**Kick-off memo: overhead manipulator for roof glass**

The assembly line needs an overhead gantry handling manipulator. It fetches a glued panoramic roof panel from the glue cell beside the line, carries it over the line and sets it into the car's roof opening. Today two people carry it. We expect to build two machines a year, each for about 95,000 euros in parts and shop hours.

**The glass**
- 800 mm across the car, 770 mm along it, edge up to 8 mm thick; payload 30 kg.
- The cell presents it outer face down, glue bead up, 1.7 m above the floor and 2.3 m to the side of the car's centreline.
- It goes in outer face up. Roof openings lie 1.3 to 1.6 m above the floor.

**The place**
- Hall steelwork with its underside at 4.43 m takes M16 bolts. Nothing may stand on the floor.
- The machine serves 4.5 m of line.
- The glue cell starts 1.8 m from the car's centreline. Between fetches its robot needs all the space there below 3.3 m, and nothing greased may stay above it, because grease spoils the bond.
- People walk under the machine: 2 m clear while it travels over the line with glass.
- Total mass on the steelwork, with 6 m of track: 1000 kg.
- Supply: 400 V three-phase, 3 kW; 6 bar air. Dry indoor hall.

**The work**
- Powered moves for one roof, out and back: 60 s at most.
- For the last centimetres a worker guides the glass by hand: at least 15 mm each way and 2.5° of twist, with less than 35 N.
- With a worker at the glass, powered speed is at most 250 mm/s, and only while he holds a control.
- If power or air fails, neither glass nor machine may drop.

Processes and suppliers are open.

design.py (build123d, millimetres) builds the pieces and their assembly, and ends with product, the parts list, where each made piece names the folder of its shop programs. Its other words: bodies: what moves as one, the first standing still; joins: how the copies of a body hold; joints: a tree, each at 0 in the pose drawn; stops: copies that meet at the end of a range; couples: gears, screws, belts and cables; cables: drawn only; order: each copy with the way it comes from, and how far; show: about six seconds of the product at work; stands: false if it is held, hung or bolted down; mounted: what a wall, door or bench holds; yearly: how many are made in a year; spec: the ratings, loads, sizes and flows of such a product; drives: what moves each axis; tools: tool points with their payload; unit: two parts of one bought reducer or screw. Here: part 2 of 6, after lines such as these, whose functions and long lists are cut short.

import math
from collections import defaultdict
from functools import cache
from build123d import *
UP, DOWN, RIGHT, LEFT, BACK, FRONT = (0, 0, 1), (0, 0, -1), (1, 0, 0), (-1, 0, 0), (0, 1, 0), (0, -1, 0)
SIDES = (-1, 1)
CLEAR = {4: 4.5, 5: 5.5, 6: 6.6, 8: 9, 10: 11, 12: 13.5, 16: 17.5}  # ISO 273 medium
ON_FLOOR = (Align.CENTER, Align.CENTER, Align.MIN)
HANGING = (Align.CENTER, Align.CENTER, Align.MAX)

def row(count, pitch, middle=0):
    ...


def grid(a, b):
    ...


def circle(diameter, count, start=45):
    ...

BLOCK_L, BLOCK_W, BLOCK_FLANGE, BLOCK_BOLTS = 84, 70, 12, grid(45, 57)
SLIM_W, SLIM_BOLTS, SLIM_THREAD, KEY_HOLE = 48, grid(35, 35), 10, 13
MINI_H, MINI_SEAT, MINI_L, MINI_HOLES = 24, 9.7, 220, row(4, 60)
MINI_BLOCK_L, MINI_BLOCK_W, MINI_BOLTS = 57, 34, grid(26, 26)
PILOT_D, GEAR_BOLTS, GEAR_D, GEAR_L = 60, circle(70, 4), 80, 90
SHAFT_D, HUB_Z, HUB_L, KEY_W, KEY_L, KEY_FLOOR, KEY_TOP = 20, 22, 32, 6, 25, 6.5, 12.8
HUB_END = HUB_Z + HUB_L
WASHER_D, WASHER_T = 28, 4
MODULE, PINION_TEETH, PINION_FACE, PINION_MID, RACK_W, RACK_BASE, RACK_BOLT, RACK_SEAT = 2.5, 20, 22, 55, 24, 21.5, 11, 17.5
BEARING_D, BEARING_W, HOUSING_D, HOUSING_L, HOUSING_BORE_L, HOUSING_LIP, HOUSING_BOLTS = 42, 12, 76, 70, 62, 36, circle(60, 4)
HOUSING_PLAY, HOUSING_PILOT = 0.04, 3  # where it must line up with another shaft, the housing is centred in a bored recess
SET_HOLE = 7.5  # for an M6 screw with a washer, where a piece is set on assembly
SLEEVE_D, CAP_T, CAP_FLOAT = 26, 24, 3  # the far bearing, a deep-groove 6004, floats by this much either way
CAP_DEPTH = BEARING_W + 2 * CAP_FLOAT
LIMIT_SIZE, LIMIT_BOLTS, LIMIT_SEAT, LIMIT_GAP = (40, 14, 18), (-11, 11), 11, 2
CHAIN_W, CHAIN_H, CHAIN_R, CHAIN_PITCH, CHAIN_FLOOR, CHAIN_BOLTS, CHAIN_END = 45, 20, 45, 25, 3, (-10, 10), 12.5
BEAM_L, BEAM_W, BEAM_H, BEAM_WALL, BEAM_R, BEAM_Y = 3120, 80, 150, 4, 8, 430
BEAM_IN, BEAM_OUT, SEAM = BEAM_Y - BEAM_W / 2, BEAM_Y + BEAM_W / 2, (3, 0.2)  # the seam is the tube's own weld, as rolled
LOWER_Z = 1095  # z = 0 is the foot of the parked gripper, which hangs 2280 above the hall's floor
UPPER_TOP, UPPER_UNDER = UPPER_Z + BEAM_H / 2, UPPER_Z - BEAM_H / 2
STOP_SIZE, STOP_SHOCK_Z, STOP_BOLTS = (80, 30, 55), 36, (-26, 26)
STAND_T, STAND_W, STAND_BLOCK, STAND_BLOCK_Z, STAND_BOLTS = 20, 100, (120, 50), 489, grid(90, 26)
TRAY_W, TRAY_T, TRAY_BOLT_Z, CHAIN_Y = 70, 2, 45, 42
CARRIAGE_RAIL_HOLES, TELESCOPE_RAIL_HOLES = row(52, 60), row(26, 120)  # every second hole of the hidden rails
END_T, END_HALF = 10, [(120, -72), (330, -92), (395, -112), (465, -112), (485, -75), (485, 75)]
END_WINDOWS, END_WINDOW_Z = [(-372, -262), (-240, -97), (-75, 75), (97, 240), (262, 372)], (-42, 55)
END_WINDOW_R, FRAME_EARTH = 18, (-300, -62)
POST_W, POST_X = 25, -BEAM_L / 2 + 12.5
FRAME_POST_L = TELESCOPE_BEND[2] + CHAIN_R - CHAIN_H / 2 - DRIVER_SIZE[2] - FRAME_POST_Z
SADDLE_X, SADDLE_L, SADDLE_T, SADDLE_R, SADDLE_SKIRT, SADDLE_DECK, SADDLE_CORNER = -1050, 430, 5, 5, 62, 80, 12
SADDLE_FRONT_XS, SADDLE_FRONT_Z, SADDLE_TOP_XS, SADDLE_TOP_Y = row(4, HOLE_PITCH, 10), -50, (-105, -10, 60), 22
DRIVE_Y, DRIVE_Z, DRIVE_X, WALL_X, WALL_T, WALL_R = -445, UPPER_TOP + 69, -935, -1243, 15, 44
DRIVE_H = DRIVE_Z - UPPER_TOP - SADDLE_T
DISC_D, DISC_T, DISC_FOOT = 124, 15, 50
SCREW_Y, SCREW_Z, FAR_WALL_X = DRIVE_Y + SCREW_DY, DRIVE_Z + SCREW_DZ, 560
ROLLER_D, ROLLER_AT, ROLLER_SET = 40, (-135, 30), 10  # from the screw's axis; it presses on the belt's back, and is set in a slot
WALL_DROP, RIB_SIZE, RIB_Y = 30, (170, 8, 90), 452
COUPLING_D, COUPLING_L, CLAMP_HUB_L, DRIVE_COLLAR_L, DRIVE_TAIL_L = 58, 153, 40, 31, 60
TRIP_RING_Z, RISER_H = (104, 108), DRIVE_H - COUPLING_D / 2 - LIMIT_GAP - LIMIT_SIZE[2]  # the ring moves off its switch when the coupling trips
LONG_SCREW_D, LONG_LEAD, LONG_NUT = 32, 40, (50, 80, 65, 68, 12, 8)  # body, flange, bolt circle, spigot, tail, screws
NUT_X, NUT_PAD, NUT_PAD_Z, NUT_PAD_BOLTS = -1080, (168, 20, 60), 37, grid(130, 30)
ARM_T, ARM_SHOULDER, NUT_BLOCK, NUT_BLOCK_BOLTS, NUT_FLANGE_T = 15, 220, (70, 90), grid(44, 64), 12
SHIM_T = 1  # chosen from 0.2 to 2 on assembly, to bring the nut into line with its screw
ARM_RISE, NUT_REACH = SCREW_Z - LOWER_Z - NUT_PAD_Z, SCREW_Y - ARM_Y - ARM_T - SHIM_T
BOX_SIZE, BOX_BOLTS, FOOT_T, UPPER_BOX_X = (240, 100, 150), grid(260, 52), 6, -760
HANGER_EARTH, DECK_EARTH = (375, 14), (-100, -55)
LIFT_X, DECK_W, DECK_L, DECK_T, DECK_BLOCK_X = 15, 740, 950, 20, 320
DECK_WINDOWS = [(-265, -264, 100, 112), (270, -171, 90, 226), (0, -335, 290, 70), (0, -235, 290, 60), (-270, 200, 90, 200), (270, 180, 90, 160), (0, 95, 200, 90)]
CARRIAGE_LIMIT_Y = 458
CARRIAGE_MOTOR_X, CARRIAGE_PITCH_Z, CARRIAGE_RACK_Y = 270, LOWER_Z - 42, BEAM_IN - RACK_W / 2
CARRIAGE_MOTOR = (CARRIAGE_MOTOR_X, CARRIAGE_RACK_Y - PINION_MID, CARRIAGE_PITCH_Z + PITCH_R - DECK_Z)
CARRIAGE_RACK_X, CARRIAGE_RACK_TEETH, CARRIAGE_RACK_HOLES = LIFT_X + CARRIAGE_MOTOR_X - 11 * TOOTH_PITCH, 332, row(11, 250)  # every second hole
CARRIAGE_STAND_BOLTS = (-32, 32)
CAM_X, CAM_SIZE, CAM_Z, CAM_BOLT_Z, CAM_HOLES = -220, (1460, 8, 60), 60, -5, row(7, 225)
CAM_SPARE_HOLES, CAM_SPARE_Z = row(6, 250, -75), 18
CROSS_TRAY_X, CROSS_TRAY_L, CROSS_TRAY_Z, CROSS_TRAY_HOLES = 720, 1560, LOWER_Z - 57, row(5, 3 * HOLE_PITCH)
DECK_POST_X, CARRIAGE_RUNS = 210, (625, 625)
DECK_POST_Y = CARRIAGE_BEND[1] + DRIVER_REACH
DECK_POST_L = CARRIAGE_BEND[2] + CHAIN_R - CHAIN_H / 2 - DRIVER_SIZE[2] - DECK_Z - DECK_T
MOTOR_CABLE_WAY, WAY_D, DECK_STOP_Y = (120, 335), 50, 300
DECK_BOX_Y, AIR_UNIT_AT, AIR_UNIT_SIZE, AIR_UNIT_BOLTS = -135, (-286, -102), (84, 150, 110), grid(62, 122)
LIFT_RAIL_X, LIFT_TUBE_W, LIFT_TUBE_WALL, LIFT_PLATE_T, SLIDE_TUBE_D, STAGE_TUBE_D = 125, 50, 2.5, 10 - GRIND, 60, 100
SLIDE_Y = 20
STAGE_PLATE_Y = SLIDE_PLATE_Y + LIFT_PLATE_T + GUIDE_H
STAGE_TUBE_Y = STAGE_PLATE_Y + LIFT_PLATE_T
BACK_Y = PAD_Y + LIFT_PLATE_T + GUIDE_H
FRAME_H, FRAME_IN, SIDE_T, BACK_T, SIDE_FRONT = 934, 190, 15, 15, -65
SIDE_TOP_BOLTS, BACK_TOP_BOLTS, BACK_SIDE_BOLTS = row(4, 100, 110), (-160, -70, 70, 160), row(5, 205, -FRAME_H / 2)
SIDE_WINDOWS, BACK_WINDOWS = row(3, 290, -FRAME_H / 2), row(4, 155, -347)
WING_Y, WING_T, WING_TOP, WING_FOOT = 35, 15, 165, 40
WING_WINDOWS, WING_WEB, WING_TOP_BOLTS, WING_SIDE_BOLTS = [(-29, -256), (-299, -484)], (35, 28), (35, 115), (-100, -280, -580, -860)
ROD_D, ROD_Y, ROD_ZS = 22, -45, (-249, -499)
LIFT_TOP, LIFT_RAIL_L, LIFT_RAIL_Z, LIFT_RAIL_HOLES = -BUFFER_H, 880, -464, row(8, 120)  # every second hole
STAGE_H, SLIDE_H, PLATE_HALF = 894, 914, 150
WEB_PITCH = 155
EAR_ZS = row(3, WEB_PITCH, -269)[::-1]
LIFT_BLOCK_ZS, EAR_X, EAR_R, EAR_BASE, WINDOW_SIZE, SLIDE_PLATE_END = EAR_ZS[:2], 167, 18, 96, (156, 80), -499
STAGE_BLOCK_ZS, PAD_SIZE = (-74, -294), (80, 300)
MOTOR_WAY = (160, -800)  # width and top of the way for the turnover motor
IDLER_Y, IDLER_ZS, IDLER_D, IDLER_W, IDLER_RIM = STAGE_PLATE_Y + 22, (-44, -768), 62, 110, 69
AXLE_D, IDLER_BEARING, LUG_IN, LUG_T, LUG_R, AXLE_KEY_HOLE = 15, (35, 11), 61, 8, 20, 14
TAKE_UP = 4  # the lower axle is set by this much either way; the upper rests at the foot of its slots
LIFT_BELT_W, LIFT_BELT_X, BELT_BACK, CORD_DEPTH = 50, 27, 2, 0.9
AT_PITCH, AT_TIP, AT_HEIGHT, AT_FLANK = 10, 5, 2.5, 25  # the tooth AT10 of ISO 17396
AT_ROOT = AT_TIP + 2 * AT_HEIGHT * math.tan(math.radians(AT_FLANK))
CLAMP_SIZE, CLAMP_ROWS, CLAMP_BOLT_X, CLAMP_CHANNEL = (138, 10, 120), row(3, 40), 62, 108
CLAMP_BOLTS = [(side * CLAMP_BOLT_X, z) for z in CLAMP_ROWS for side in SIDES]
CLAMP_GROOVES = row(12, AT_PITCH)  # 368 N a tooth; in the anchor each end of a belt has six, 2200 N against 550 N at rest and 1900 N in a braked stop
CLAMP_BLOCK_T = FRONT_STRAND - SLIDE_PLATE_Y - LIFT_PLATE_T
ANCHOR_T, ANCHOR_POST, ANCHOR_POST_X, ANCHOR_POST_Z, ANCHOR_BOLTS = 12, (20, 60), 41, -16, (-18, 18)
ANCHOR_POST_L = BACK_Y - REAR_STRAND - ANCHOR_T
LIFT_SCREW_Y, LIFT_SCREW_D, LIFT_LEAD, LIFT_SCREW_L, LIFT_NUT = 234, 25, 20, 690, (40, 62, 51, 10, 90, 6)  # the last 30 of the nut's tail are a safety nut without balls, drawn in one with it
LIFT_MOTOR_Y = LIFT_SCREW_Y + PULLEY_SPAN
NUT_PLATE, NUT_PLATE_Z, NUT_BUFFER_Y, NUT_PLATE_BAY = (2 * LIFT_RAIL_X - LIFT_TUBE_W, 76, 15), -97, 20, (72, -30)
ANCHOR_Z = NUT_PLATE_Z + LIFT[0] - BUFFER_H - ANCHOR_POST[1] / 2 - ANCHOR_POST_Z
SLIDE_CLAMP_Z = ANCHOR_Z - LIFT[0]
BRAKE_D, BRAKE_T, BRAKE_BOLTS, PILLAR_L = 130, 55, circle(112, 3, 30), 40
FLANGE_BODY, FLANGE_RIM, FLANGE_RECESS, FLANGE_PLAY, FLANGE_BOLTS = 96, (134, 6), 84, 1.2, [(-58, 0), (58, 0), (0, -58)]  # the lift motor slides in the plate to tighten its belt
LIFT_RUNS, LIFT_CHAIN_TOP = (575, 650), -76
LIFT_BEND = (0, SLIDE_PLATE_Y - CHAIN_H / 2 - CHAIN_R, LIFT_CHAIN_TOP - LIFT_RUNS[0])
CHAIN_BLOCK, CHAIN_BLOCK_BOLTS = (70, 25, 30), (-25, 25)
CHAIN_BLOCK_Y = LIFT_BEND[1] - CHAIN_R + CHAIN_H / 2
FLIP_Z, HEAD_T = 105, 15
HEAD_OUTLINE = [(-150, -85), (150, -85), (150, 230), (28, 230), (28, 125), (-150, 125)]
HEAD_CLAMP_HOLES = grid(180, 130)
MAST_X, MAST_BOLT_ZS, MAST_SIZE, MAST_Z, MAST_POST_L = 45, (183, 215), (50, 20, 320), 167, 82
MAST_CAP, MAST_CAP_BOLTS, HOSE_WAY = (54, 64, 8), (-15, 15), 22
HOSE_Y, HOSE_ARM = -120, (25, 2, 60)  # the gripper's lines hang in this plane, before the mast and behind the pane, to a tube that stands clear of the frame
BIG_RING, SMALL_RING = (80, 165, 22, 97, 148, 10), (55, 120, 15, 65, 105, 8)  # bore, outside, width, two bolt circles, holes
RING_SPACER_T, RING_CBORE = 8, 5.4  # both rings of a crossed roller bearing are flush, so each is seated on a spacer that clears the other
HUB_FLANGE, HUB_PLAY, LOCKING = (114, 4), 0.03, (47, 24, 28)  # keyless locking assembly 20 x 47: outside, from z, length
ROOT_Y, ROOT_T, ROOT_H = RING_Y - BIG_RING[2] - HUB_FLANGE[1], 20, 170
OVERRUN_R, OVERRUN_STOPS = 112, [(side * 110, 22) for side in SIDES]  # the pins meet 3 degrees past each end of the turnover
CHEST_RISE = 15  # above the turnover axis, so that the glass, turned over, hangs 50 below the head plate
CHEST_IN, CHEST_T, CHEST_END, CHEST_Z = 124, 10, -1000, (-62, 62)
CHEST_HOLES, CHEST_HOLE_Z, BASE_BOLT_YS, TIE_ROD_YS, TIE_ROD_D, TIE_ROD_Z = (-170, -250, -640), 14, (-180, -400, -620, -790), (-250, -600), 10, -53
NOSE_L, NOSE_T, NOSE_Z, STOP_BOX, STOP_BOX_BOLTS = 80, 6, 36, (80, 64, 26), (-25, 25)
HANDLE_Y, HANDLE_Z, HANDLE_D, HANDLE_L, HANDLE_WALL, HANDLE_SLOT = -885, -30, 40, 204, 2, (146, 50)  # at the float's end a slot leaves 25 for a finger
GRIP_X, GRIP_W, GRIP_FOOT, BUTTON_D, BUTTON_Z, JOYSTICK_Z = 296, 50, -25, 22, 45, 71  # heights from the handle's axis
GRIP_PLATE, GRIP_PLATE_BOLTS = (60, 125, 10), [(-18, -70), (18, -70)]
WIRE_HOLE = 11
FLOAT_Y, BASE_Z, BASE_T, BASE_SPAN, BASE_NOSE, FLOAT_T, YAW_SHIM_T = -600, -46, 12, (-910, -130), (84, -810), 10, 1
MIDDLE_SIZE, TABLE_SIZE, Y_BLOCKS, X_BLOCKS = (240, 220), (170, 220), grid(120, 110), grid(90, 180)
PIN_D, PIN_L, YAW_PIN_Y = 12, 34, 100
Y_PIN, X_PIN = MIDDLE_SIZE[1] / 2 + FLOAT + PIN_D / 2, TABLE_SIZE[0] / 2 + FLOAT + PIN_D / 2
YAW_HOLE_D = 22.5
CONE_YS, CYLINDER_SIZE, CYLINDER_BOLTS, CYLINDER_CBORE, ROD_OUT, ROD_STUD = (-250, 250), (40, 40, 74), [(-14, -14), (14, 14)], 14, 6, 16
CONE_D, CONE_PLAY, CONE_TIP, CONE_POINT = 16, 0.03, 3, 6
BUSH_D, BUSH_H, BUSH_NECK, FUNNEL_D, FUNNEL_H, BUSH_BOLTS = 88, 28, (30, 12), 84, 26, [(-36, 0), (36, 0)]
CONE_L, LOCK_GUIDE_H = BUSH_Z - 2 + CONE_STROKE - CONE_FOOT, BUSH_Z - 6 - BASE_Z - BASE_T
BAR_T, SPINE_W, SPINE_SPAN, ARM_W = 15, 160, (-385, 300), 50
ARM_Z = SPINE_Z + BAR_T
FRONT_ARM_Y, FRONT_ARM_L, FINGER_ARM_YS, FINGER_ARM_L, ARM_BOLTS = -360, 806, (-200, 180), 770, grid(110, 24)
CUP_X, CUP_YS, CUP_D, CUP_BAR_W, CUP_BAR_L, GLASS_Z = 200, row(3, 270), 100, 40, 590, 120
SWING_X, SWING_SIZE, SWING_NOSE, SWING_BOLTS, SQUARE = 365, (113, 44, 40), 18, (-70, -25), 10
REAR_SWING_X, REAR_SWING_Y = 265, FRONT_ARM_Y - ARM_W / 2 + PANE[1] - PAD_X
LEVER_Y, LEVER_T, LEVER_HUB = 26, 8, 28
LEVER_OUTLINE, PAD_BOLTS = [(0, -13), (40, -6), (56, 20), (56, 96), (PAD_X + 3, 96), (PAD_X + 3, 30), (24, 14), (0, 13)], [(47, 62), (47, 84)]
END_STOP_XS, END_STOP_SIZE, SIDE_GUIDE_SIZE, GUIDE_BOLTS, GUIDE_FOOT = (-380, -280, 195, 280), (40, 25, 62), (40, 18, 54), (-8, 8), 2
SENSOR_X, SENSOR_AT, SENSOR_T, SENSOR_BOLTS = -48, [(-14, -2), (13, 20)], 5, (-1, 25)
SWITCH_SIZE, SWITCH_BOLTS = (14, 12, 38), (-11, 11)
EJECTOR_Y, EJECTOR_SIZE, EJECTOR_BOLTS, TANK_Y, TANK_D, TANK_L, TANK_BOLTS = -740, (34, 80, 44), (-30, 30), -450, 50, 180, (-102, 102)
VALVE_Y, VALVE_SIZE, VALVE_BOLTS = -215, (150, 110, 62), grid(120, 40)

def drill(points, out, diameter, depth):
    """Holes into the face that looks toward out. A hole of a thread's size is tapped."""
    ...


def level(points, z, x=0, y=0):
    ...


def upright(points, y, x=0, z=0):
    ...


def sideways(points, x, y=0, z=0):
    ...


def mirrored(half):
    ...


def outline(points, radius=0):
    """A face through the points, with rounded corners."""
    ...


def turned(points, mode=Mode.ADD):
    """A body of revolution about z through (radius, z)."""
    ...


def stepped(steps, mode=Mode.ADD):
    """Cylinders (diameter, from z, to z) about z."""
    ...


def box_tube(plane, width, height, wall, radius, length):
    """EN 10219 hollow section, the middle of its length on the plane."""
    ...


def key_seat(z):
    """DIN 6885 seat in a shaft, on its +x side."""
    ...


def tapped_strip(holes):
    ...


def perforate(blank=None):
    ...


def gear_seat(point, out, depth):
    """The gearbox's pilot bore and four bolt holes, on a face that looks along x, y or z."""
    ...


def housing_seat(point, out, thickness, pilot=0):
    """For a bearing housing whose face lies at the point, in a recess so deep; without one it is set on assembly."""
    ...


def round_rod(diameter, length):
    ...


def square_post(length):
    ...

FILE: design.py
# ================================================================ telescope drive
def make_drive_saddle():
    """Origin on top of the beam's middle line."""
    with BuildPart() as saddle:
        front = -BEAM_W / 2
        with BuildSketch(Plane.YZ):
            add(outline([(front, -SADDLE_SKIRT), (front, 0), (front + SADDLE_DECK, 0), (front + SADDLE_DECK, SADDLE_T), (front - SADDLE_T, SADDLE_T), (front - SADDLE_T, -SADDLE_SKIRT)]))
            fillet([v for v in vertices() if (v.X, v.Y) == (front, 0)], SADDLE_R)
            fillet([v for v in vertices() if (v.X, v.Y) == (front - SADDLE_T, SADDLE_T)], SADDLE_R + SADDLE_T)
        extrude(amount=SADDLE_L / 2, both=True)
        fillet(edges().filter_by(Axis.Y).group_by(Axis.Z)[0], SADDLE_CORNER)
        drill([(x, front - SADDLE_T, SADDLE_FRONT_Z) for x in SADDLE_FRONT_XS], FRONT, CLEAR[6], SADDLE_T)
        drill([(x, SADDLE_TOP_Y, SADDLE_T) for x in SADDLE_TOP_XS], UP, CLEAR[6], SADDLE_T)
    return saddle.part


def make_motor_disc():
    with BuildPart() as disc:
        with BuildSketch(Plane.YZ):
            Circle(DISC_D / 2)
            with Locations((5, 0)):
                Rectangle(DISC_FOOT, DRIVE_H, align=(Align.CENTER, Align.MAX))
        extrude(amount=-DISC_T)
        gear_seat((0, 0, 0), RIGHT, DISC_T)
    return disc.part


def make_switch_riser():
    with BuildPart() as riser:
        Box(*LIMIT_SIZE[:2], RISER_H, align=HANGING)
        drill([(x, 0, 0) for x in LIMIT_BOLTS], UP, 4, RISER_H)
    return riser.part


def make_bearing_wall():
    """Origin on the floor of the housing's recess."""
    with BuildPart() as wall:
        with BuildSketch(Plane.YZ.offset(HOUSING_PILOT)):
            Circle(WALL_R)
            with Locations((15, 0)):
                Rectangle(70, DRIVE_H, align=(Align.CENTER, Align.MAX))
        extrude(amount=-WALL_T)
        housing_seat((0, 0, 0), RIGHT, WALL_T, HOUSING_PILOT)
    return wall.part


def wall_outline(top):
    """About the screw's axis: it stands on the rear upper beam, and reaches down its outer face."""
    inner, outer, foot, rim = BEAM_IN + BEAM_R - SCREW_Y, BEAM_OUT - SCREW_Y, UPPER_TOP - SCREW_Z, WALL_R + 2
    with BuildSketch(Plane.YZ, mode=Mode.PRIVATE) as shape:
        add(outline([(inner, foot), (outer, foot), (outer, foot - WALL_DROP), (outer + 20, foot - WALL_DROP), (rim, -rim), (rim, rim), (inner, top)]))
        fillet([v for v in vertices() if v.X > outer + 1 or v.Y > foot + 1], 12)
    return shape.sketch


def make_screw_wall():
    with BuildPart() as wall:
        extrude(Pos(HOUSING_PILOT, 0, 0) * wall_outline(ROLLER_AT[1] + 32), WALL_T, dir=LEFT)
        with BuildSketch(Plane.YZ.offset(HOUSING_PILOT)):
            with Locations(ROLLER_AT):
                SlotCenterToCenter(2 * ROLLER_SET, CLEAR[10], rotation=90)
        extrude(amount=-WALL_T, mode=Mode.SUBTRACT)
        housing_seat((0, 0, 0), RIGHT, WALL_T, HOUSING_PILOT)
    return wall.part


def make_far_wall():
    with BuildPart() as wall:
        extrude(wall_outline(20), WALL_T, dir=RIGHT)
        drill([(0, 0, 0)], LEFT, HOUSING_LIP, WALL_T)
        drill(sideways(HOUSING_BOLTS, WALL_T), RIGHT, 6, WALL_T)
    return wall.part


def make_wall_rib():
    """It takes the ball screw's thrust into the beam."""
    length, thickness, height = RIB_SIZE
    with BuildPart() as rib:
        extrude(Plane.XZ * outline([(0, 0), (length, 0), (length, 10), (20, height), (0, height)]), thickness, dir=BACK)
    return rib.part


def housing_profile(length, depth):
    """(radius, z) of a bearing seat that opens at z = 0."""
    outer, seat, lip = (HOUSING_D - HOUSING_PLAY) / 2, BEARING_D / 2, HOUSING_LIP / 2
    return [(seat + 0.5, 0), (outer - 0.5, 0), (outer, -0.5), (outer, 2 - length), (outer - 2, -length), (lip, -length), (lip, -depth), (seat, -depth), (seat, -0.5)]


def make_bearing_housing():
    with BuildPart() as housing:
        turned(housing_profile(HOUSING_L, HOUSING_BORE_L))
        drill(level(HOUSING_BOLTS, 0), UP, 6, 16)
    return housing.part


def make_bearing_cap():
    with BuildPart() as cap:
        turned(housing_profile(CAP_T, CAP_DEPTH))
        drill(level(HOUSING_BOLTS, 0), UP, SET_HOLE, CAP_T)  # it is tightened with the nut run up to it
    return cap.part


DRIVE_TAIL_Z = -HOUSING_BORE_L - DRIVE_COLLAR_L - DRIVE_TAIL_L
DRIVE_KEY_ZS = (HUB_Z + HUB_L / 2 - 0.5, DRIVE_TAIL_Z + 20)


def drive_shaft_profile():
    r, collar, top, z0, z1 = SHAFT_D / 2, SLEEVE_D / 2, HUB_END - 1, -HOUSING_BORE_L - DRIVE_COLLAR_L, -HOUSING_BORE_L
    return [(0, top), (r - 1, top), (r, top - 1), (r, z1), (collar, z1), (collar, z0), (r, z0), (r, DRIVE_TAIL_Z + 1), (r - 1, DRIVE_TAIL_Z), (0, DRIVE_TAIL_Z)]


def make_drive_shaft():
    with BuildPart() as shaft:
        turned(drive_shaft_profile())
        drill([(0, 0, HUB_END - 1)], UP, 8, 18)
        for z in DRIVE_KEY_ZS:
            key_seat(z)
    return shaft.part


def ring_profile(bore, outside, length, edge=0.3):
    inner, outer = bore / 2, outside / 2
    return [(inner + edge, 0), (outer - edge, 0), (outer, edge), (outer, length - edge), (outer - edge, length), (inner + edge, length), (inner, length - edge), (inner, edge)]


def ring(*sizes):
    with BuildPart() as part:
        turned(ring_profile(*sizes))
    return part.part


BEARING_SLEEVE, HUB_SLEEVE = (SHAFT_D + 0.2, SLEEVE_D, HOUSING_BORE_L - 2 * BEARING_W), (SHAFT_D + 0.2, SLEEVE_D, HUB_Z)  # the bearing sleeve is faced to its pair of bearings
END_WASHER, AXLE_SPACER = (CLEAR[8], WASHER_D, WASHER_T), (AXLE_D + 0.2, 20, LUG_IN - IDLER_W / 2)
STOP_PIN, BRAKE_PILLAR, OVERRUN_PIN = (CLEAR[6], PIN_D, PIN_L), (CLEAR[6], PIN_D, PILLAR_L), (CLEAR[8], 16, 25)


def make_bearing_sleeve():
    return ring(*BEARING_SLEEVE)


def make_hub_sleeve():
    return ring(*HUB_SLEEVE)


def make_end_washer():
    return ring(*END_WASHER)


def make_nut_arm():
    """Origin in the middle of the pad's face."""
    half, top = NUT_PAD[0] / 2, NUT_BLOCK[0] / 2
    with BuildPart() as arm:
        with BuildSketch(Plane.XZ):
            add(outline(mirrored([(half, -NUT_PAD[2] / 2), (half, ARM_SHOULDER), (top, ARM_RISE), (top, ARM_RISE + NUT_BLOCK[1] / 2)]), 6))
            with Locations((0, 115)):
                SlotOverall(130, 80, rotation=90, mode=Mode.SUBTRACT)
        extrude(amount=-ARM_T)
        drill(upright(NUT_PAD_BOLTS, 0), FRONT, CLEAR[12], ARM_T)
        drill(upright(NUT_BLOCK_BOLTS, 0, z=ARM_RISE), FRONT, CLEAR[8], ARM_T)
    return arm.part


def make_nut_shim():
    with BuildPart() as shim:
        with BuildSketch(Plane.XZ):
            RectangleRounded(*NUT_BLOCK, 6)
            with Locations(*NUT_BLOCK_BOLTS):
                Circle(CLEAR[8] / 2, mode=Mode.SUBTRACT)
        extrude(amount=SHIM_T)
    return shim.part


def nut_bolts(sizes):
    """DIN 69051 hole pattern 1."""
    return [p for k, p in enumerate(circle(sizes[2], 8, 0)) if k % 4 != 2]


NUT_BLOCK_L = NUT_REACH + LONG_NUT[1] / 2 + 2


def make_nut_block():
    """Origin on the screw's axis."""
    with BuildPart() as block:
        with Locations((0, -NUT_REACH, 0)):
            Box(NUT_BLOCK[0], NUT_BLOCK_L, NUT_BLOCK[1], align=(Align.CENTER, Align.MIN, Align.CENTER))
        drill([(NUT_BLOCK[0] / 2, 0, 0)], RIGHT, LONG_NUT[0], NUT_BLOCK[0])
        drill([(NUT_BLOCK[0] / 2, v, u) for u, v in nut_bolts(LONG_NUT)], RIGHT, LONG_NUT[5], 16)
        drill(upright(NUT_BLOCK_BOLTS, -NUT_REACH), FRONT, 8, 18)
    return block.part


# ================================================================ lower frame
def lower_beam(front):
    with BuildPart() as beam:
        perforate()
        drill([(x, 0, BEAM_H / 2) for x in TELESCOPE_RAIL_HOLES], UP, CLEAR[6], BEAM_WALL)
        drill([(x, 0, -BEAM_H / 2) for x in CARRIAGE_RAIL_HOLES], DOWN, CLEAR[6], BEAM_WALL)
        if front:
            drill([(CROSS_TRAY_X + x, BEAM_W / 2, CROSS_TRAY_Z + TRAY_BOLT_Z - LOWER_Z) for x in CROSS_TRAY_HOLES], BACK, 4, BEAM_WALL)
        else:
            drill([(CARRIAGE_RACK_X + x, -BEAM_W / 2, CARRIAGE_PITCH_Z - RACK_BOLT - LOWER_Z) for x in CARRIAGE_RACK_HOLES], FRONT, CLEAR[6], BEAM_WALL)
            drill([(CAM_X + x, -BEAM_W / 2, CAM_Z + CAM_BOLT_Z) for x in CAM_HOLES], FRONT, 4, BEAM_WALL)
    return beam.part


def make_front_lower_beam():
    return lower_beam(True)


def make_rear_lower_beam():
    return lower_beam(False)


def make_telescope_strip():
    return tapped_strip(TELESCOPE_RAIL_HOLES)


def make_carriage_strip():
    return tapped_strip(CARRIAGE_RAIL_HOLES)


def make_carriage_rack_strip():
    return tapped_strip(CARRIAGE_RACK_HOLES)


def make_end_plate():
    with BuildPart() as plate:
        with BuildSketch(Plane.YZ):
            add(outline(mirrored(END_HALF), 12))
            for y0, y1 in END_WINDOWS:
                with Locations(((y0 + y1) / 2, sum(END_WINDOW_Z) / 2)):
                    RectangleRounded(y1 - y0, END_WINDOW_Z[1] - END_WINDOW_Z[0], END_WINDOW_R, mode=Mode.SUBTRACT)
        extrude(amount=END_T / 2, both=True)
        drill([(END_T / 2, *FRAME_EARTH)], RIGHT, 5, END_T)
    return plate.part


def make_nut_pad():
    with BuildPart() as pad:
        Box(*NUT_PAD, align=(Align.CENTER, Align.MIN, Align.CENTER))
        drill(upright(NUT_PAD_BOLTS, NUT_PAD[1]), BACK, 12, NUT_PAD[1])
    return pad.part


def make_frame_post():
    with BuildPart() as post:
        Box(POST_W, POST_W, FRAME_POST_L, align=ON_FLOOR)
        drill([(0, 0, FRAME_POST_L)], UP, 8, 24)
    return post.part


def make_cam_strip():
    with BuildPart() as strip:
        Box(*CAM_SIZE, align=(Align.CENTER, Align.MAX, Align.CENTER))
        drill([(x, -CAM_SIZE[1], CAM_BOLT_Z) for x in CAM_HOLES] + [(x, -CAM_SIZE[1], CAM_SPARE_Z) for x in CAM_SPARE_HOLES], FRONT, CLEAR[4], CAM_SIZE[1])
    return strip.part


# ================================================================ carriage
DECK_BLOCKS = grid(2 * DECK_BLOCK_X, 2 * BEAM_Y)
DECK_BLOCK_HOLES = [(x + u, y + v) for x, y in DECK_BLOCKS for u, v in BLOCK_BOLTS]
FRAME_TOP_HOLES = [(side * (FRAME_IN + SIDE_T / 2), y) for side in SIDES for y in SIDE_TOP_BOLTS] + [(x, BACK_Y + BACK_T / 2) for x in BACK_TOP_BOLTS]
FRAME_TOP_HOLES += [(side * (FRAME_IN + SIDE_T + x), WING_Y + WING_T / 2) for side in SIDES for x in WING_TOP_BOLTS]
STAND_HOLES = [(CARRIAGE_MOTOR_X + x, CARRIAGE_MOTOR[1] + STAND_T / 2) for x in CARRIAGE_STAND_BOLTS]
CHAIN_BLOCK_HOLES = [(x, CHAIN_BLOCK_Y + CHAIN_BLOCK[1] / 2) for x in CHAIN_BLOCK_BOLTS]
DECK_STOP_X = (DECK_W - STOP_SIZE[1]) / 2
DECK_BUFFERS = [(side * LIFT_RAIL_X, STAGE_PLATE_Y + LIFT_PLATE_T) for side in SIDES]


def make_carriage_plate():
    with BuildPart() as plate:
        with BuildSketch():
            RectangleRounded(DECK_W, DECK_L, 6)
            for x, y, width, length in DECK_WINDOWS:
                with Locations((x, y)):
                    RectangleRounded(width, length, 15, mode=Mode.SUBTRACT)
            with Locations((0, LIFT_BEND[1] - CHAIN_R - 4)):  # cable way
                SlotOverall(CHAIN_W + 20, 26, mode=Mode.SUBTRACT)
            with Locations(MOTOR_CABLE_WAY):  # cable way
                Circle(WAY_D / 2, mode=Mode.SUBTRACT)
            with Locations((0, LIFT_MOTOR_Y)):
                Circle(FLANGE_BODY / 2 + FLANGE_PLAY, mode=Mode.SUBTRACT)
        extrude(amount=DECK_T)
        drill(level(DECK_BLOCK_HOLES + FRAME_TOP_HOLES + STAND_HOLES + [(DECK_POST_X, DECK_POST_Y)], DECK_T), UP, CLEAR[8], DECK_T)
        drill(level(CHAIN_BLOCK_HOLES, DECK_T) + level(AIR_UNIT_BOLTS, DECK_T, *AIR_UNIT_AT), UP, CLEAR[6], DECK_T)
        drill(level([(side * DECK_STOP_X, DECK_STOP_Y + y) for side in SIDES for y in STOP_BOLTS] + DECK_BUFFERS, DECK_T), UP, 8, DECK_T)
        drill(level(BOX_BOLTS, DECK_T, y=DECK_BOX_Y) + level(BRAKE_BOLTS, DECK_T, y=LIFT_SCREW_Y) + level(FLANGE_BOLTS, DECK_T, y=LIFT_MOTOR_Y), UP, 6, DECK_T)
        drill([(*DECK_EARTH, DECK_T)], UP, 5, DECK_T)
        drill([(x, CARRIAGE_LIMIT_Y, DECK_T) for x in LIMIT_BOLTS], UP, 4, 12)
        housing_seat((0, LIFT_SCREW_Y, 0), DOWN, DECK_T)
    return plate.part


def motor_flange_profile():
    body, rim, recess, pilot, top = FLANGE_BODY / 2, FLANGE_RIM[0] / 2, FLANGE_RECESS / 2, PILOT_D / 2, DECK_T + FLANGE_RIM[1]
    return [(pilot + 0.5, 0), (body - 1, 0), (body, 1), (body, DECK_T), (rim, DECK_T), (rim, top), (recess, top), (recess, DECK_T), (pilot, DECK_T), (pilot, 0.5)]


def make_motor_flange():
    with BuildPart() as flange:
        turned(motor_flange_profile())
        drill(level(GEAR_BOLTS, DECK_T), UP, CLEAR[6], DECK_T)
        drill(level(FLANGE_BOLTS, DECK_T + FLANGE_RIM[1]), UP, 8.5, FLANGE_RIM[1])
    return flange.part


CARRIAGE_STAND_H = CARRIAGE_MOTOR[2] - DECK_T
STAND_SWITCH = (-STAND_W / 2 - 18, 58)


def make_carriage_stand():
    with BuildPart() as stand:
        half, (x, z) = STAND_W / 2, STAND_SWITCH
        extrude(Plane.XZ * outline([(-half, -CARRIAGE_STAND_H), (half, -CARRIAGE_STAND_H), (half, half), (x + 12, half), (x + 12, z + 22), (x - 12, z + 22), (x - 12, 0)], 4), STAND_T, dir=BACK)
        gear_seat((0, 0, 0), FRONT, STAND_T)
        drill([(u, STAND_T / 2, -CARRIAGE_STAND_H) for u in CARRIAGE_STAND_BOLTS], DOWN, 8, 24)
        drill([(x, STAND_T, z + u) for u in SWITCH_BOLTS], BACK, 4, 12)
    return stand.part


def make_carriage_post():
    return square_post(DECK_POST_L)


def make_chain_block():
    with BuildPart() as block:
        Box(*CHAIN_BLOCK, align=(Align.CENTER, Align.MIN, Align.MAX))
        drill([(x, CHAIN_BLOCK[1] / 2, 0) for x in CHAIN_BLOCK_BOLTS], UP, 6, 18)
        drill([(x, 0, LIFT_BEND[2] + LIFT_RUNS[1] - CHAIN_END) for x in CHAIN_BOLTS], FRONT, 4, 10)
    return block.part


SIDE_HOLES = [(BACK_Y + BACK_T / 2, z) for z in BACK_SIDE_BOLTS] + [(ROD_Y, z) for z in ROD_ZS]
WING_HOLES = [(WING_Y + WING_T / 2, z) for z in WING_SIDE_BOLTS]
ANCHOR_HOLES = [(side * ANCHOR_POST_X, ANCHOR_POST_Z + z) for side in SIDES for z in ANCHOR_BOLTS]


def make_side_plate():
    with BuildPart() as plate:
        with BuildSketch(Plane.YZ):
            add(outline([(SIDE_FRONT, 0), (BACK_Y + BACK_T, 0), (BACK_Y + BACK_T, -FRAME_H), (SLIDE_Y, -FRAME_H), (SIDE_FRONT, ROD_ZS[1] - 120)]))
            with Locations(*[(IDLER_Y + 15, z) for z in SIDE_WINDOWS]):
                RectangleRounded(180, 245, 25, mode=Mode.SUBTRACT)
        extrude(amount=SIDE_T / 2, both=True)
        drill(sideways(SIDE_HOLES + WING_HOLES, SIDE_T / 2), RIGHT, CLEAR[8], SIDE_T)
        drill([(0, y, 0) for y in SIDE_TOP_BOLTS], UP, 8, 24)
    return plate.part


def make_back_plate():
    with BuildPart() as plate:
        with BuildSketch(Plane.XZ):
            Rectangle(2 * FRAME_IN, FRAME_H, align=(Align.CENTER, Align.MAX))
            with Locations(*[(0, z) for z in BACK_WINDOWS]):
                RectangleRounded(WINDOW_SIZE[0] + 20, WINDOW_SIZE[1] + 5, 25, mode=Mode.SUBTRACT)
            with Locations((0, -FRAME_H)):  # way for the turnover motor
                RectangleRounded(MOTOR_WAY[0] + 10, 330, 25, mode=Mode.SUBTRACT)
        extrude(amount=-BACK_T)
        drill([(side * LIFT_RAIL_X, 0, LIFT_RAIL_Z + z) for side in SIDES for z in LIFT_RAIL_HOLES], FRONT, 6, BACK_T)
        drill(upright(ANCHOR_HOLES, 0, z=ANCHOR_Z), FRONT, CLEAR[8], BACK_T)
        drill(upright(CLAMP_BOLTS, 0, z=ANCHOR_Z), FRONT, KEY_HOLE, BACK_T)  # for the key to the belt clamp
        drill([(x, BACK_T / 2, 0) for x in BACK_TOP_BOLTS], UP, 8, 24)
        for out in (LEFT, RIGHT):
            drill([(out[0] * FRAME_IN, BACK_T / 2, z) for z in BACK_SIDE_BOLTS], out, 8, 24)
    return plate.part


def make_wing():
    """x from the side plate's outer face."""
    def edge(z):
        return WING_TOP + (WING_TOP - WING_FOOT) * z / FRAME_H

    with BuildPart() as wing:
        with BuildSketch(Plane.XZ):
            add(outline([(0, 0), (WING_TOP, 0), (WING_FOOT, -FRAME_H), (0, -FRAME_H)]))
            fillet(vertices().group_by(Axis.Y)[0].sort_by(Axis.X)[-1], 25)
            for top, low in WING_WINDOWS:
                add(outline([(WING_WEB[0], top - 6), (edge(top) - WING_WEB[1], top - 6), (edge(low) - WING_WEB[1], low), (WING_WEB[0], low)], 14), mode=Mode.SUBTRACT)
        extrude(amount=WING_T / 2, both=True)
        drill([(x, 0, 0) for x in WING_TOP_BOLTS], UP, 8, 18)
        drill([(0, 0, z) for z in WING_SIDE_BOLTS], LEFT, 8, 24)
    return wing.part


def make_cross_rod():
    return round_rod(ROD_D, 2 * FRAME_IN)


def make_anchor_post():
    with BuildPart() as post:
        Box(ANCHOR_POST[0], ANCHOR_POST_L, ANCHOR_POST[1], align=(Align.CENTER, Align.MIN, Align.CENTER))
        drill([(0, ANCHOR_POST_L, z) for z in ANCHOR_BOLTS], BACK, 8, 24)
        drill([(0, ANCHOR_POST_L / 2 + y, -ANCHOR_POST[1] / 2) for y in SWITCH_BOLTS], DOWN, 4, 7)  # for its strain sensor
    return post.part


def clamp_seat(thickness):
    """The face at y = 0 has a channel for the belts' backs."""
    with BuildPart() as seat:
        Box(CLAMP_SIZE[0], thickness, CLAMP_SIZE[2], align=(Align.CENTER, Align.MIN, Align.CENTER))
        Box(CLAMP_CHANNEL, BELT_BACK, CLAMP_SIZE[2], align=(Align.CENTER, Align.MIN, Align.CENTER), mode=Mode.SUBTRACT)
        drill(upright(CLAMP_BOLTS, 0), FRONT, CLEAR[6], thickness)
    return seat.part


def make_anchor_plate():
    return clamp_seat(ANCHOR_T)


def make_clamp_block():
    return clamp_seat(CLAMP_BLOCK_T)


def make_belt_clamp():
    with BuildPart() as clamp:
        Box(*CLAMP_SIZE, align=(Align.CENTER, Align.MIN, Align.CENTER))
        drill(upright(CLAMP_BOLTS, CLAMP_SIZE[1]), BACK, 6, CLAMP_SIZE[1])
        with BuildSketch(Plane.YZ):
            with Locations(*[(0, z) for z in CLAMP_GROOVES]):
                add(belt_tooth())
        extrude(amount=CLAMP_SIZE[0] / 2, both=True, mode=Mode.SUBTRACT)
    return clamp.part


def belt_tooth():
    """Its root at x = 0."""
    return outline([(0, -AT_ROOT / 2), (AT_HEIGHT, -AT_TIP / 2), (AT_HEIGHT, AT_TIP / 2), (0, AT_ROOT / 2)])


def make_brake_pillar():
    return ring(*BRAKE_PILLAR)


# ================================================================ stage and slide
LIFT_WINDOW_ZS = [z - WEB_PITCH / 2 for z in EAR_ZS[:2]]


def block_holes(heights):
    return [(side * LIFT_RAIL_X + across, z + along) for side in SIDES for z in heights for along, across in BLOCK_BOLTS]


def make_stage_plate():
    with BuildPart() as plate:
        with BuildSketch(Plane.XZ):
            with Locations((0, LIFT_TOP)):
                Rectangle(2 * PLATE_HALF, STAGE_H, align=(Align.CENTER, Align.MAX))
            with Locations(*[(0, z) for z in row(4, 135, -395)]):
                RectangleRounded(WINDOW_SIZE[0] + 20, 112, 25, mode=Mode.SUBTRACT)
            with Locations((0, IDLER_ZS[0] + 10), (0, IDLER_ZS[1] - 10)):
                RectangleRounded(IDLER_W + 4, 104, 6, mode=Mode.SUBTRACT)
            with Locations((0, LIFT_TOP - STAGE_H)):  # way for the turnover motor
                RectangleRounded(MOTOR_WAY[0], 2 * (MOTOR_WAY[1] - LIFT_TOP + STAGE_H), 15, mode=Mode.SUBTRACT)
        extrude(amount=-LIFT_PLATE_T)
        drill([(side * LIFT_RAIL_X, 0, LIFT_RAIL_Z + z) for side in SIDES for z in LIFT_RAIL_HOLES], FRONT, 6, LIFT_PLATE_T)
    return plate.part


def lift_tube(depth, length, key_holes=()):
    with BuildPart() as tube:
        box_tube(Plane.XY.offset(-length / 2), LIFT_TUBE_W, depth, LIFT_TUBE_WALL, 2 * LIFT_TUBE_WALL, length)
        if key_holes:
            drill(sideways(key_holes, LIFT_TUBE_W / 2), RIGHT, AXLE_KEY_HOLE, LIFT_TUBE_W)
    return tube.part


def make_stage_tube():
    return lift_tube(STAGE_TUBE_D, STAGE_H, [(IDLER_Y - STAGE_TUBE_Y - STAGE_TUBE_D / 2, z - LIFT_TOP) for z in IDLER_ZS])  # for the idlers' screws


def make_slide_tube():
    return lift_tube(SLIDE_TUBE_D, SLIDE_H)

PAD_Z = sum(STAGE_BLOCK_ZS) / 2


def make_block_pad():
    with BuildPart() as pad:
        Box(PAD_SIZE[0], LIFT_PLATE_T, PAD_SIZE[1], align=(Align.CENTER, Align.MIN, Align.CENTER))
        drill([(across, 0, z - PAD_Z + along) for z in STAGE_BLOCK_ZS for along, across in BLOCK_BOLTS], FRONT, 6, LIFT_PLATE_T)
    return pad.part


def make_nut_plate():
    with BuildPart() as plate:
        half, depth, neck = NUT_PLATE[0] / 2, NUT_PLATE[1] / 2, LIFT_RAIL_X - PAD_SIZE[0] / 2 - 10
        bay = [NUT_PLATE_BAY, (NUT_PLATE_BAY[0], -depth)]  # it passes the belt anchor's screws
        extrude(outline(mirrored(bay + [(half, -depth), (half, -6), (neck, -6), (neck, depth)]), 3), NUT_PLATE[2])
        drill([(0, 0, 0)], DOWN, LIFT_NUT[0], NUT_PLATE[2])
        drill(level(nut_bolts(LIFT_NUT), 0), DOWN, LIFT_NUT[5], NUT_PLATE[2])
        drill([(side * ANCHOR_POST_X, NUT_BUFFER_Y, 0) for side in SIDES], DOWN, 8, NUT_PLATE[2])
    return plate.part


def make_idler_lug():
    with BuildPart() as lug:
        with BuildSketch(Plane.YZ):
            Circle(LUG_R)
            Rectangle(2 * LUG_R, 2 * LUG_R, align=(Align.MAX, Align.CENTER))
            with Locations((STAGE_TUBE_Y - IDLER_Y, 0)):
                Rectangle(2 * LUG_R, 2 * LUG_R, align=(Align.MAX, Align.CENTER), mode=Mode.SUBTRACT)
            SlotCenterToCenter(2 * TAKE_UP, CLEAR[8], rotation=90, mode=Mode.SUBTRACT)
        extrude(amount=LUG_T / 2, both=True)
    return lug.part


def idler_half():
    """(radius, z) from the idler's middle to one end and into its bore."""
    seat, end = IDLER_BEARING[0] / 2, IDLER_W / 2
    return [(IDLER_D / 2, end - 2), (IDLER_RIM / 2, end - 2), (IDLER_RIM / 2, end), (seat + 0.5, end), (seat, end - 0.5), (seat, end - IDLER_BEARING[1]), (seat - 2, end - IDLER_BEARING[1])]


def make_idler():
    with BuildPart() as idler:
        turned(idler_half() + [(r, -z) for r, z in idler_half()[::-1]])
    return idler.part


def make_idler_axle():
    return round_rod(AXLE_D, 2 * LUG_IN)


def make_axle_spacer():
    return ring(*AXLE_SPACER)


def make_slide_plate():
    half = [(PLATE_HALF, SLIDE_PLATE_END)]
    for z in EAR_ZS[::-1]:
        half += [(PLATE_HALF, z - EAR_BASE / 2), (EAR_X + EAR_R, z - 20), (EAR_X + EAR_R, z + 20), (PLATE_HALF, z + EAR_BASE / 2)]
    half += [(PLATE_HALF, LIFT_TOP), (WINDOW_SIZE[0] / 2, LIFT_TOP), (WINDOW_SIZE[0] / 2, EAR_ZS[0] + WEB_PITCH / 2 - WINDOW_SIZE[1] / 2)]
    with BuildPart() as plate:
        with BuildSketch(Plane.XZ):
            add(outline(mirrored(half), EAR_R))
            with Locations(*[(0, z) for z in LIFT_WINDOW_ZS]):
                RectangleRounded(*WINDOW_SIZE, 25, mode=Mode.SUBTRACT)
        extrude(amount=-LIFT_PLATE_T)
        drill([(side * (EAR_X + 4), 0, z) for side in SIDES for z in EAR_ZS], FRONT, CLEAR[10], LIFT_PLATE_T)
        drill(upright(block_holes(LIFT_BLOCK_ZS), 0), FRONT, 6, LIFT_PLATE_T)
        drill(upright(CLAMP_BOLTS[2:], 0, z=SLIDE_CLAMP_Z), FRONT, CLEAR[6], LIFT_PLATE_T)
        drill([(x, 0, LIFT_CHAIN_TOP - CHAIN_END) for x in CHAIN_BOLTS], FRONT, 4, LIFT_PLATE_T)
    return plate.part


def ring_bolts(sizes, outer):
    return circle(sizes[4 if outer else 3], sizes[5], 180 / sizes[5])


def make_head_plate():
    with BuildPart() as plate:
        extrude(Plane.XZ * outline(HEAD_OUTLINE, 10), HEAD_T)
        gear_seat((0, 0, 0), BACK, HEAD_T)
        drill(upright(ring_bolts(BIG_RING, True), 0), BACK, 5, HEAD_T)
        drill([(MAST_X, 0, z) for z in MAST_BOLT_ZS], BACK, CLEAR[8], HEAD_T)
        drill(upright(OVERRUN_STOPS, 0), BACK, 8, HEAD_T)
        drill(upright(HEAD_CLAMP_HOLES, 0), BACK, CLEAR[6], HEAD_T)  # for the mill's table
    return plate.part


def make_mast_post():
    return square_post(MAST_POST_L)


def make_hose_mast():
    with BuildPart() as mast:
        with Locations((0, 0, MAST_Z)):
            Box(*MAST_SIZE, align=(Align.CENTER, Align.MAX, Align.MIN))
        drill([(10, 0, z) for z in MAST_BOLT_ZS], BACK, CLEAR[8], MAST_SIZE[1])
        drill([(x, -MAST_SIZE[1] / 2, MAST_Z + MAST_SIZE[2]) for x in MAST_CAP_BOLTS], UP, 5, 14)
    return mast.part


MAST_Y = SLIDE_Y - HEAD_T - MAST_POST_L


def make_mast_cap():
    """Origin over the mast's rear edge."""
    with BuildPart() as cap:
        with BuildSketch():
            RectangleRounded(*MAST_CAP[:2], 4, align=(Align.CENTER, Align.MAX))
        extrude(amount=MAST_CAP[2])
        drill([(x, -MAST_SIZE[1] / 2, MAST_CAP[2]) for x in MAST_CAP_BOLTS], UP, CLEAR[5], MAST_CAP[2])
        drill([(0, HOSE_Y - MAST_Y, MAST_CAP[2])], UP, HOSE_WAY, MAST_CAP[2])
    return cap.part


def ring_seat(sizes, outer, thickness, bore, outside):
    with BuildPart() as spacer:
        with BuildSketch():
            Circle(outside / 2)
            Circle(bore / 2, mode=Mode.SUBTRACT)
        extrude(amount=thickness)
        drill(level(ring_bolts(sizes, outer), 0), DOWN, CLEAR[5], thickness)
    return spacer.part


def make_ring_spacer():
    return ring_seat(BIG_RING, True, RING_SPACER_T, 134, BIG_RING[1])


def make_outer_yaw_shim():
    return ring_seat(SMALL_RING, True, YAW_SHIM_T, 93, SMALL_RING[1])


def make_inner_yaw_shim():
    return ring_seat(SMALL_RING, False, YAW_SHIM_T, SMALL_RING[0], 77)


# ================================================================ gripper
def flip_hub_profile():
    """z from the root plate. It is centred in the bearing's bore, and finds its own place along the gearbox's shaft."""
    bore, spigot, rim, seat, end = LOCKING[0] / 2, (BIG_RING[0] - HUB_PLAY) / 2, HUB_FLANGE[0] / 2, HUB_FLANGE[1], SLIDE_Y - ROOT_Y - LOCKING[1]
    return [(bore + 0.5, 0), (rim, 0), (rim, seat), (spigot, seat), (spigot, end - 1), (spigot - 1, end), (bore + 0.5, end), (bore, end - 0.5), (bore, 0.5)]


def make_turnover_hub():
    with BuildPart() as hub:
        turned(flip_hub_profile())
        drill(level(ring_bolts(BIG_RING, False), 0), DOWN, CLEAR[5], HUB_FLANGE[1])
    return hub.part


def make_root_plate():
    half = CHEST_IN + CHEST_T
    with BuildPart() as plate:
        extrude(Plane.XZ * outline(mirrored([(ROOT_H / 2, -ROOT_H / 2), (half, CHEST_RISE + CHEST_Z[0] - 4), (half, CHEST_RISE + CHEST_Z[1] + 4), (ROOT_H / 2, ROOT_H / 2)]), 4), ROOT_T)
        drill([(0, 0, 0)], BACK, LOCKING[0] + 3, ROOT_T)
        drill(upright(ring_bolts(BIG_RING, False), 0), BACK, CLEAR[5], ROOT_T)
        drill([(OVERRUN_R, 0, 0)], BACK, 8, ROOT_T)
    return plate.part


def make_overrun_pin():
    return ring(*OVERRUN_PIN)


BASE_BOLT_Z = BASE_Z + BASE_T / 2


def make_gripper_side():
    with BuildPart() as plate:
        with BuildSketch(Plane.YZ):
            add(outline([(ROOT_Y - ROOT_T, CHEST_Z[0]), (ROOT_Y - ROOT_T, CHEST_Z[1]), (CHEST_END, CHEST_Z[1]), (CHEST_END, CHEST_Z[0] + 22), (CHEST_END + 60, CHEST_Z[0])]))
            fillet(vertices().group_by(Axis.X)[0], 18)
            with Locations(*[(y, CHEST_HOLE_Z) for y in CHEST_HOLES]):  # hose ways
                Circle(WAY_D / 2, mode=Mode.SUBTRACT)
            with Locations((HANDLE_Y, HANDLE_Z)):
                SlotOverall(*HANDLE_SLOT, mode=Mode.SUBTRACT)
        extrude(amount=CHEST_T / 2, both=True)
        drill([(CHEST_T / 2, y, BASE_BOLT_Z) for y in BASE_BOLT_YS], RIGHT, CLEAR[6], CHEST_T)
        drill([(CHEST_T / 2, HOSE_Y, -CHEST_RISE)], RIGHT, HOSE_ARM[0] - 2 * HOSE_ARM[1], CHEST_T)
        drill([(CHEST_T / 2, EJECTOR_Y + y, 0) for y in EJECTOR_BOLTS] + [(CHEST_T / 2, TANK_Y + y, 0) for y in TANK_BOLTS], RIGHT, 5, CHEST_T)
    return plate.part


def make_hose_arm():
    diameter, wall, length = HOSE_ARM
    with BuildPart() as tube:
        stepped([(diameter, 0, length)])
        stepped([(diameter - 2 * wall, 0, length)], Mode.SUBTRACT)
    return tube.part


def make_tie_rod():
    with BuildPart() as rod:
        Cylinder(TIE_ROD_D / 2, 2 * CHEST_IN, rotation=(0, 90, 0))
    return rod.part


def make_nose_plate():
    with BuildPart() as plate:
        Box(2 * CHEST_IN, NOSE_L, NOSE_T, align=ON_FLOOR)
        drill([(x, 0, NOSE_T) for x in STOP_BOX_BOLTS], UP, CLEAR[5], NOSE_T)
    return plate.part


def make_handle():
    with BuildPart() as tube:
        with BuildSketch(Plane.YZ):
            Circle(HANDLE_D / 2)
            Circle(HANDLE_D / 2 - HANDLE_WALL, mode=Mode.SUBTRACT)
        extrude(amount=HANDLE_L / 2, both=True)
        drill([(GRIP_X - CHEST_IN - HANDLE_L / 2, 0, HANDLE_D / 2)], UP, WIRE_HOLE, 2 * HANDLE_WALL)
    return tube.part


GRIP_TOP = ARM_Z - GRIP_PLATE[2] - HANDLE_Z


def make_handle_box():
    with BuildPart() as tube:
        box_tube(Plane.XY.offset((GRIP_FOOT + GRIP_TOP) / 2), GRIP_W, GRIP_W, HANDLE_WALL, 2 * HANDLE_WALL, GRIP_TOP - GRIP_FOOT)
        drill([(GRIP_W / 2, 0, 0)], RIGHT, HANDLE_D, GRIP_W)
        drill([(GRIP_W / 2, 0, BUTTON_Z)], RIGHT, BUTTON_D + 0.5, HANDLE_WALL)  # EN 60947-5-1
        drill([(-GRIP_W / 2, 0, JOYSTICK_Z)], LEFT, BUTTON_D + 0.5, HANDLE_WALL)
    return tube.part


def make_handle_plate():
    """Origin under the middle of its window, which stands over the handle box."""
    width, length, thickness = GRIP_PLATE
    with BuildPart() as plate:
        with BuildSketch():
            with Locations((0, width / 2)):
                RectangleRounded(width, length, 6, align=(Align.CENTER, Align.MAX))
            RectangleRounded(*[GRIP_W - 2 * HANDLE_WALL] * 2, HANDLE_WALL, mode=Mode.SUBTRACT)
        extrude(amount=thickness)
        drill(level(GRIP_PLATE_BOLTS, thickness), UP, 6, thickness)
    return plate.part


def mini_holes(blocks):
    return [(x + u, y + v) for x, y in blocks for u, v in MINI_BOLTS]


Y_RAIL_HOLES = [(side * abs(Y_BLOCKS[0][0]), y) for side in SIDES for y in MINI_HOLES]
X_RAIL_HOLES = [(x, side * abs(X_BLOCKS[0][1])) for side in SIDES for x in MINI_HOLES]


def make_float_base():
    """Origin under the middle of the float."""
    y0, y1 = (y - FLOAT_Y for y in BASE_SPAN)
    with BuildPart() as plate:
        with BuildSketch():
            add(outline(mirrored([(BASE_NOSE[0], y0), (BASE_NOSE[0], BASE_NOSE[1] - FLOAT_Y), (CHEST_IN, BASE_NOSE[1] - FLOAT_Y), (CHEST_IN, y1)])))
            RectangleRounded(70, 190, 20, mode=Mode.SUBTRACT)
            with Locations(*[(side * 52, y) for side in SIDES for y in (-225, 215)]):
                SlotOverall(120, 40, rotation=90, mode=Mode.SUBTRACT)
        extrude(amount=BASE_T)
        drill(level(Y_RAIL_HOLES, BASE_T), UP, 4, BASE_T)
        drill([(0, side * Y_PIN, BASE_T) for side in SIDES], UP, 6, BASE_T)
        drill([p for y in CONE_YS for p in level(CYLINDER_BOLTS, BASE_T, y=y)], UP, CLEAR[5], BASE_T)
        drill([(0, y, BASE_T) for y in CONE_YS], UP, CONE_D + 2, BASE_T)
        drill(level(VALVE_BOLTS, BASE_T, y=VALVE_Y - FLOAT_Y), UP, CLEAR[5], BASE_T)
        for out in (LEFT, RIGHT):
            drill([(out[0] * CHEST_IN, y - FLOAT_Y, BASE_T / 2) for y in BASE_BOLT_YS], out, 6, 18)
    return plate.part


def make_float_plate():
    with BuildPart() as plate:
        with BuildSketch():
            RectangleRounded(*MIDDLE_SIZE, 6)
            Circle(30, mode=Mode.SUBTRACT)
        extrude(amount=FLOAT_T)
        drill(level(mini_holes(Y_BLOCKS), FLOAT_T), UP, CLEAR[4], FLOAT_T)
        drill(level(X_RAIL_HOLES, FLOAT_T), UP, 4, FLOAT_T)
        drill([(side * X_PIN, 0, FLOAT_T) for side in SIDES], UP, 6, FLOAT_T)
    return plate.part


def make_float_table():
    with BuildPart() as plate:
        with BuildSketch():
            RectangleRounded(*TABLE_SIZE, 6)
            Circle(30, mode=Mode.SUBTRACT)
        extrude(amount=FLOAT_T)
        drill(level(mini_holes(X_BLOCKS), FLOAT_T), UP, CLEAR[4], FLOAT_T)
        drill(level(ring_bolts(SMALL_RING, True), FLOAT_T), UP, 5, FLOAT_T)
        drill([(0, side * YAW_PIN_Y, FLOAT_T) for side in SIDES], UP, 6, FLOAT_T)
    return plate.part


def make_stop_pin():
    return ring(*STOP_PIN)


def make_spine():
    with BuildPart() as plate:
        with BuildSketch():
            with Locations((0, sum(SPINE_SPAN) / 2)):
                RectangleRounded(SPINE_W, SPINE_SPAN[1] - SPINE_SPAN[0], 10)
            Circle(20, mode=Mode.SUBTRACT)
            with Locations(*[(side * 48, y) for side in SIDES for y in (-110, 100)]):
                SlotOverall(90, 32, rotation=90, mode=Mode.SUBTRACT)
        extrude(amount=BAR_T)
        drill([(0, side * YAW_PIN_Y, BAR_T) for side in SIDES], UP, YAW_HOLE_D, BAR_T)
        drill([(0, y, BAR_T) for y in CONE_YS], UP, BUSH_NECK[0] + 3, BAR_T)
        drill([p for y in CONE_YS for p in level(BUSH_BOLTS, BAR_T, y=y)], UP, SET_HOLE, BAR_T)  # the bushes are tightened on the raised pins
        drill(level(ring_bolts(SMALL_RING, False), BAR_T), UP, CLEAR[5], BAR_T)
        drill([p for y in (FRONT_ARM_Y, *FINGER_ARM_YS) for p in level(ARM_BOLTS, BAR_T, y=y)], UP, 6, BAR_T)
    return plate.part


def cone_profile():
    r = (CONE_D - CONE_PLAY) / 2
    return [(0, 0), (r - 0.5, 0), (r, 0.5), (r, CONE_L - CONE_POINT), (CONE_TIP / 2, CONE_L), (0, CONE_L)]


def make_lock_cone():
    with BuildPart() as cone:
        turned(cone_profile())
        drill([(0, 0, 0)], DOWN, 8, ROD_STUD + 3)
    return cone.part


def make_lock_guide():
    with BuildPart() as guide:
        Box(*CYLINDER_SIZE[:2], LOCK_GUIDE_H, align=ON_FLOOR)
        drill([(0, 0, 0)], DOWN, CONE_D, LOCK_GUIDE_H)
        drill(level(CYLINDER_BOLTS, 0), DOWN, 5, 12)
    return guide.part


def bush_profile():
    bore, outer, neck, top = CONE_D / 2, BUSH_D / 2, BUSH_NECK[0] / 2, BUSH_H + BUSH_NECK[1]
    return [(FUNNEL_D / 2, 0), (outer, 0), (outer, BUSH_H - 1), (outer - 1, BUSH_H), (neck, BUSH_H), (neck, top - 1), (neck - 1, top), (bore, top), (bore, FUNNEL_H)]


def make_cone_bush():
    with BuildPart() as bush:
        turned(bush_profile())
        fillet([e for e in edges().filter_by(GeomType.CIRCLE) if (round(2 * e.radius), round(e.arc_center.Z)) == (BUSH_NECK[0], BUSH_H)], 0.5)
        drill(level(BUSH_BOLTS, BUSH_H), UP, 6, 12)
    return bush.part


def make_front_arm():
    with BuildPart() as arm:
        Box(FRONT_ARM_L, ARM_W, BAR_T, align=ON_FLOOR)
        drill(level(ARM_BOLTS, BAR_T), UP, CLEAR[6], BAR_T)
        drill([p for side in SIDES for p in level(GRIP_PLATE_BOLTS, BAR_T, side * GRIP_X, HANDLE_Y - FLOAT_Y - FRONT_ARM_Y)], UP, CLEAR[6], BAR_T)
        drill([(x + u, -ARM_W / 2, BAR_T / 2) for x in END_STOP_XS for u in GUIDE_BOLTS], FRONT, 6, 15)
        drill([(SENSOR_X + x, -ARM_W / 2, BAR_T / 2) for x in SENSOR_BOLTS], FRONT, 4, 10)
        for out in (LEFT, RIGHT):
            drill([(out[0] * FRONT_ARM_L / 2, 8 + y, BAR_T / 2) for y in GUIDE_BOLTS], out, 6, 15)
    return arm.part


FINGER_ARM_HOLES = [(side * x, 0) for side in SIDES for x in (CUP_X, *(SWING_X + u for u in SWING_BOLTS))]


def make_finger_arm():
    with BuildPart() as arm:
        Box(FINGER_ARM_L, ARM_W, BAR_T, align=ON_FLOOR)
        drill(level(ARM_BOLTS + FINGER_ARM_HOLES, BAR_T), UP, CLEAR[6], BAR_T)
    return arm.part


def make_rear_arm():
    """A finger arm with two legs for the rear fingers."""
    end, reach = FINGER_ARM_L / 2, REAR_SWING_Y - FINGER_ARM_YS[1]
    inner, outer = (REAR_SWING_X + side * SWING_SIZE[1] / 2 for side in SIDES)
    with BuildPart() as arm:
        extrude(outline(mirrored([(end, -ARM_W / 2), (end, ARM_W / 2), (outer, ARM_W / 2), (outer, reach), (inner, reach), (inner, ARM_W / 2)]), 5), BAR_T)
        drill(level(ARM_BOLTS + FINGER_ARM_HOLES + [(side * REAR_SWING_X, reach + y) for side in SIDES for y in SWING_BOLTS], BAR_T), UP, CLEAR[6], BAR_T)
    return arm.part


def make_cup_bar():
    with BuildPart() as bar:
        Box(CUP_BAR_W, CUP_BAR_L, BAR_T, align=ON_FLOOR)
        drill([(0, y, BAR_T) for y in CUP_YS], UP, CLEAR[12], BAR_T)
        drill([(0, y, BAR_T) for y in FINGER_ARM_YS], UP, 6, BAR_T)
    return bar.part


def make_finger_lever():
    """Shut; the swing clamp's shaft along y."""
    with BuildPart() as lever:
        with BuildSketch(Plane.XZ):
            add(outline(LEVER_OUTLINE, 4))
            Circle(LEVER_HUB / 2)
            Rectangle(SQUARE + 0.1, SQUARE + 0.1, mode=Mode.SUBTRACT)
        extrude(amount=LEVER_T)
        drill(upright(PAD_BOLTS, 0), BACK, 5, LEVER_T)
    return lever.part
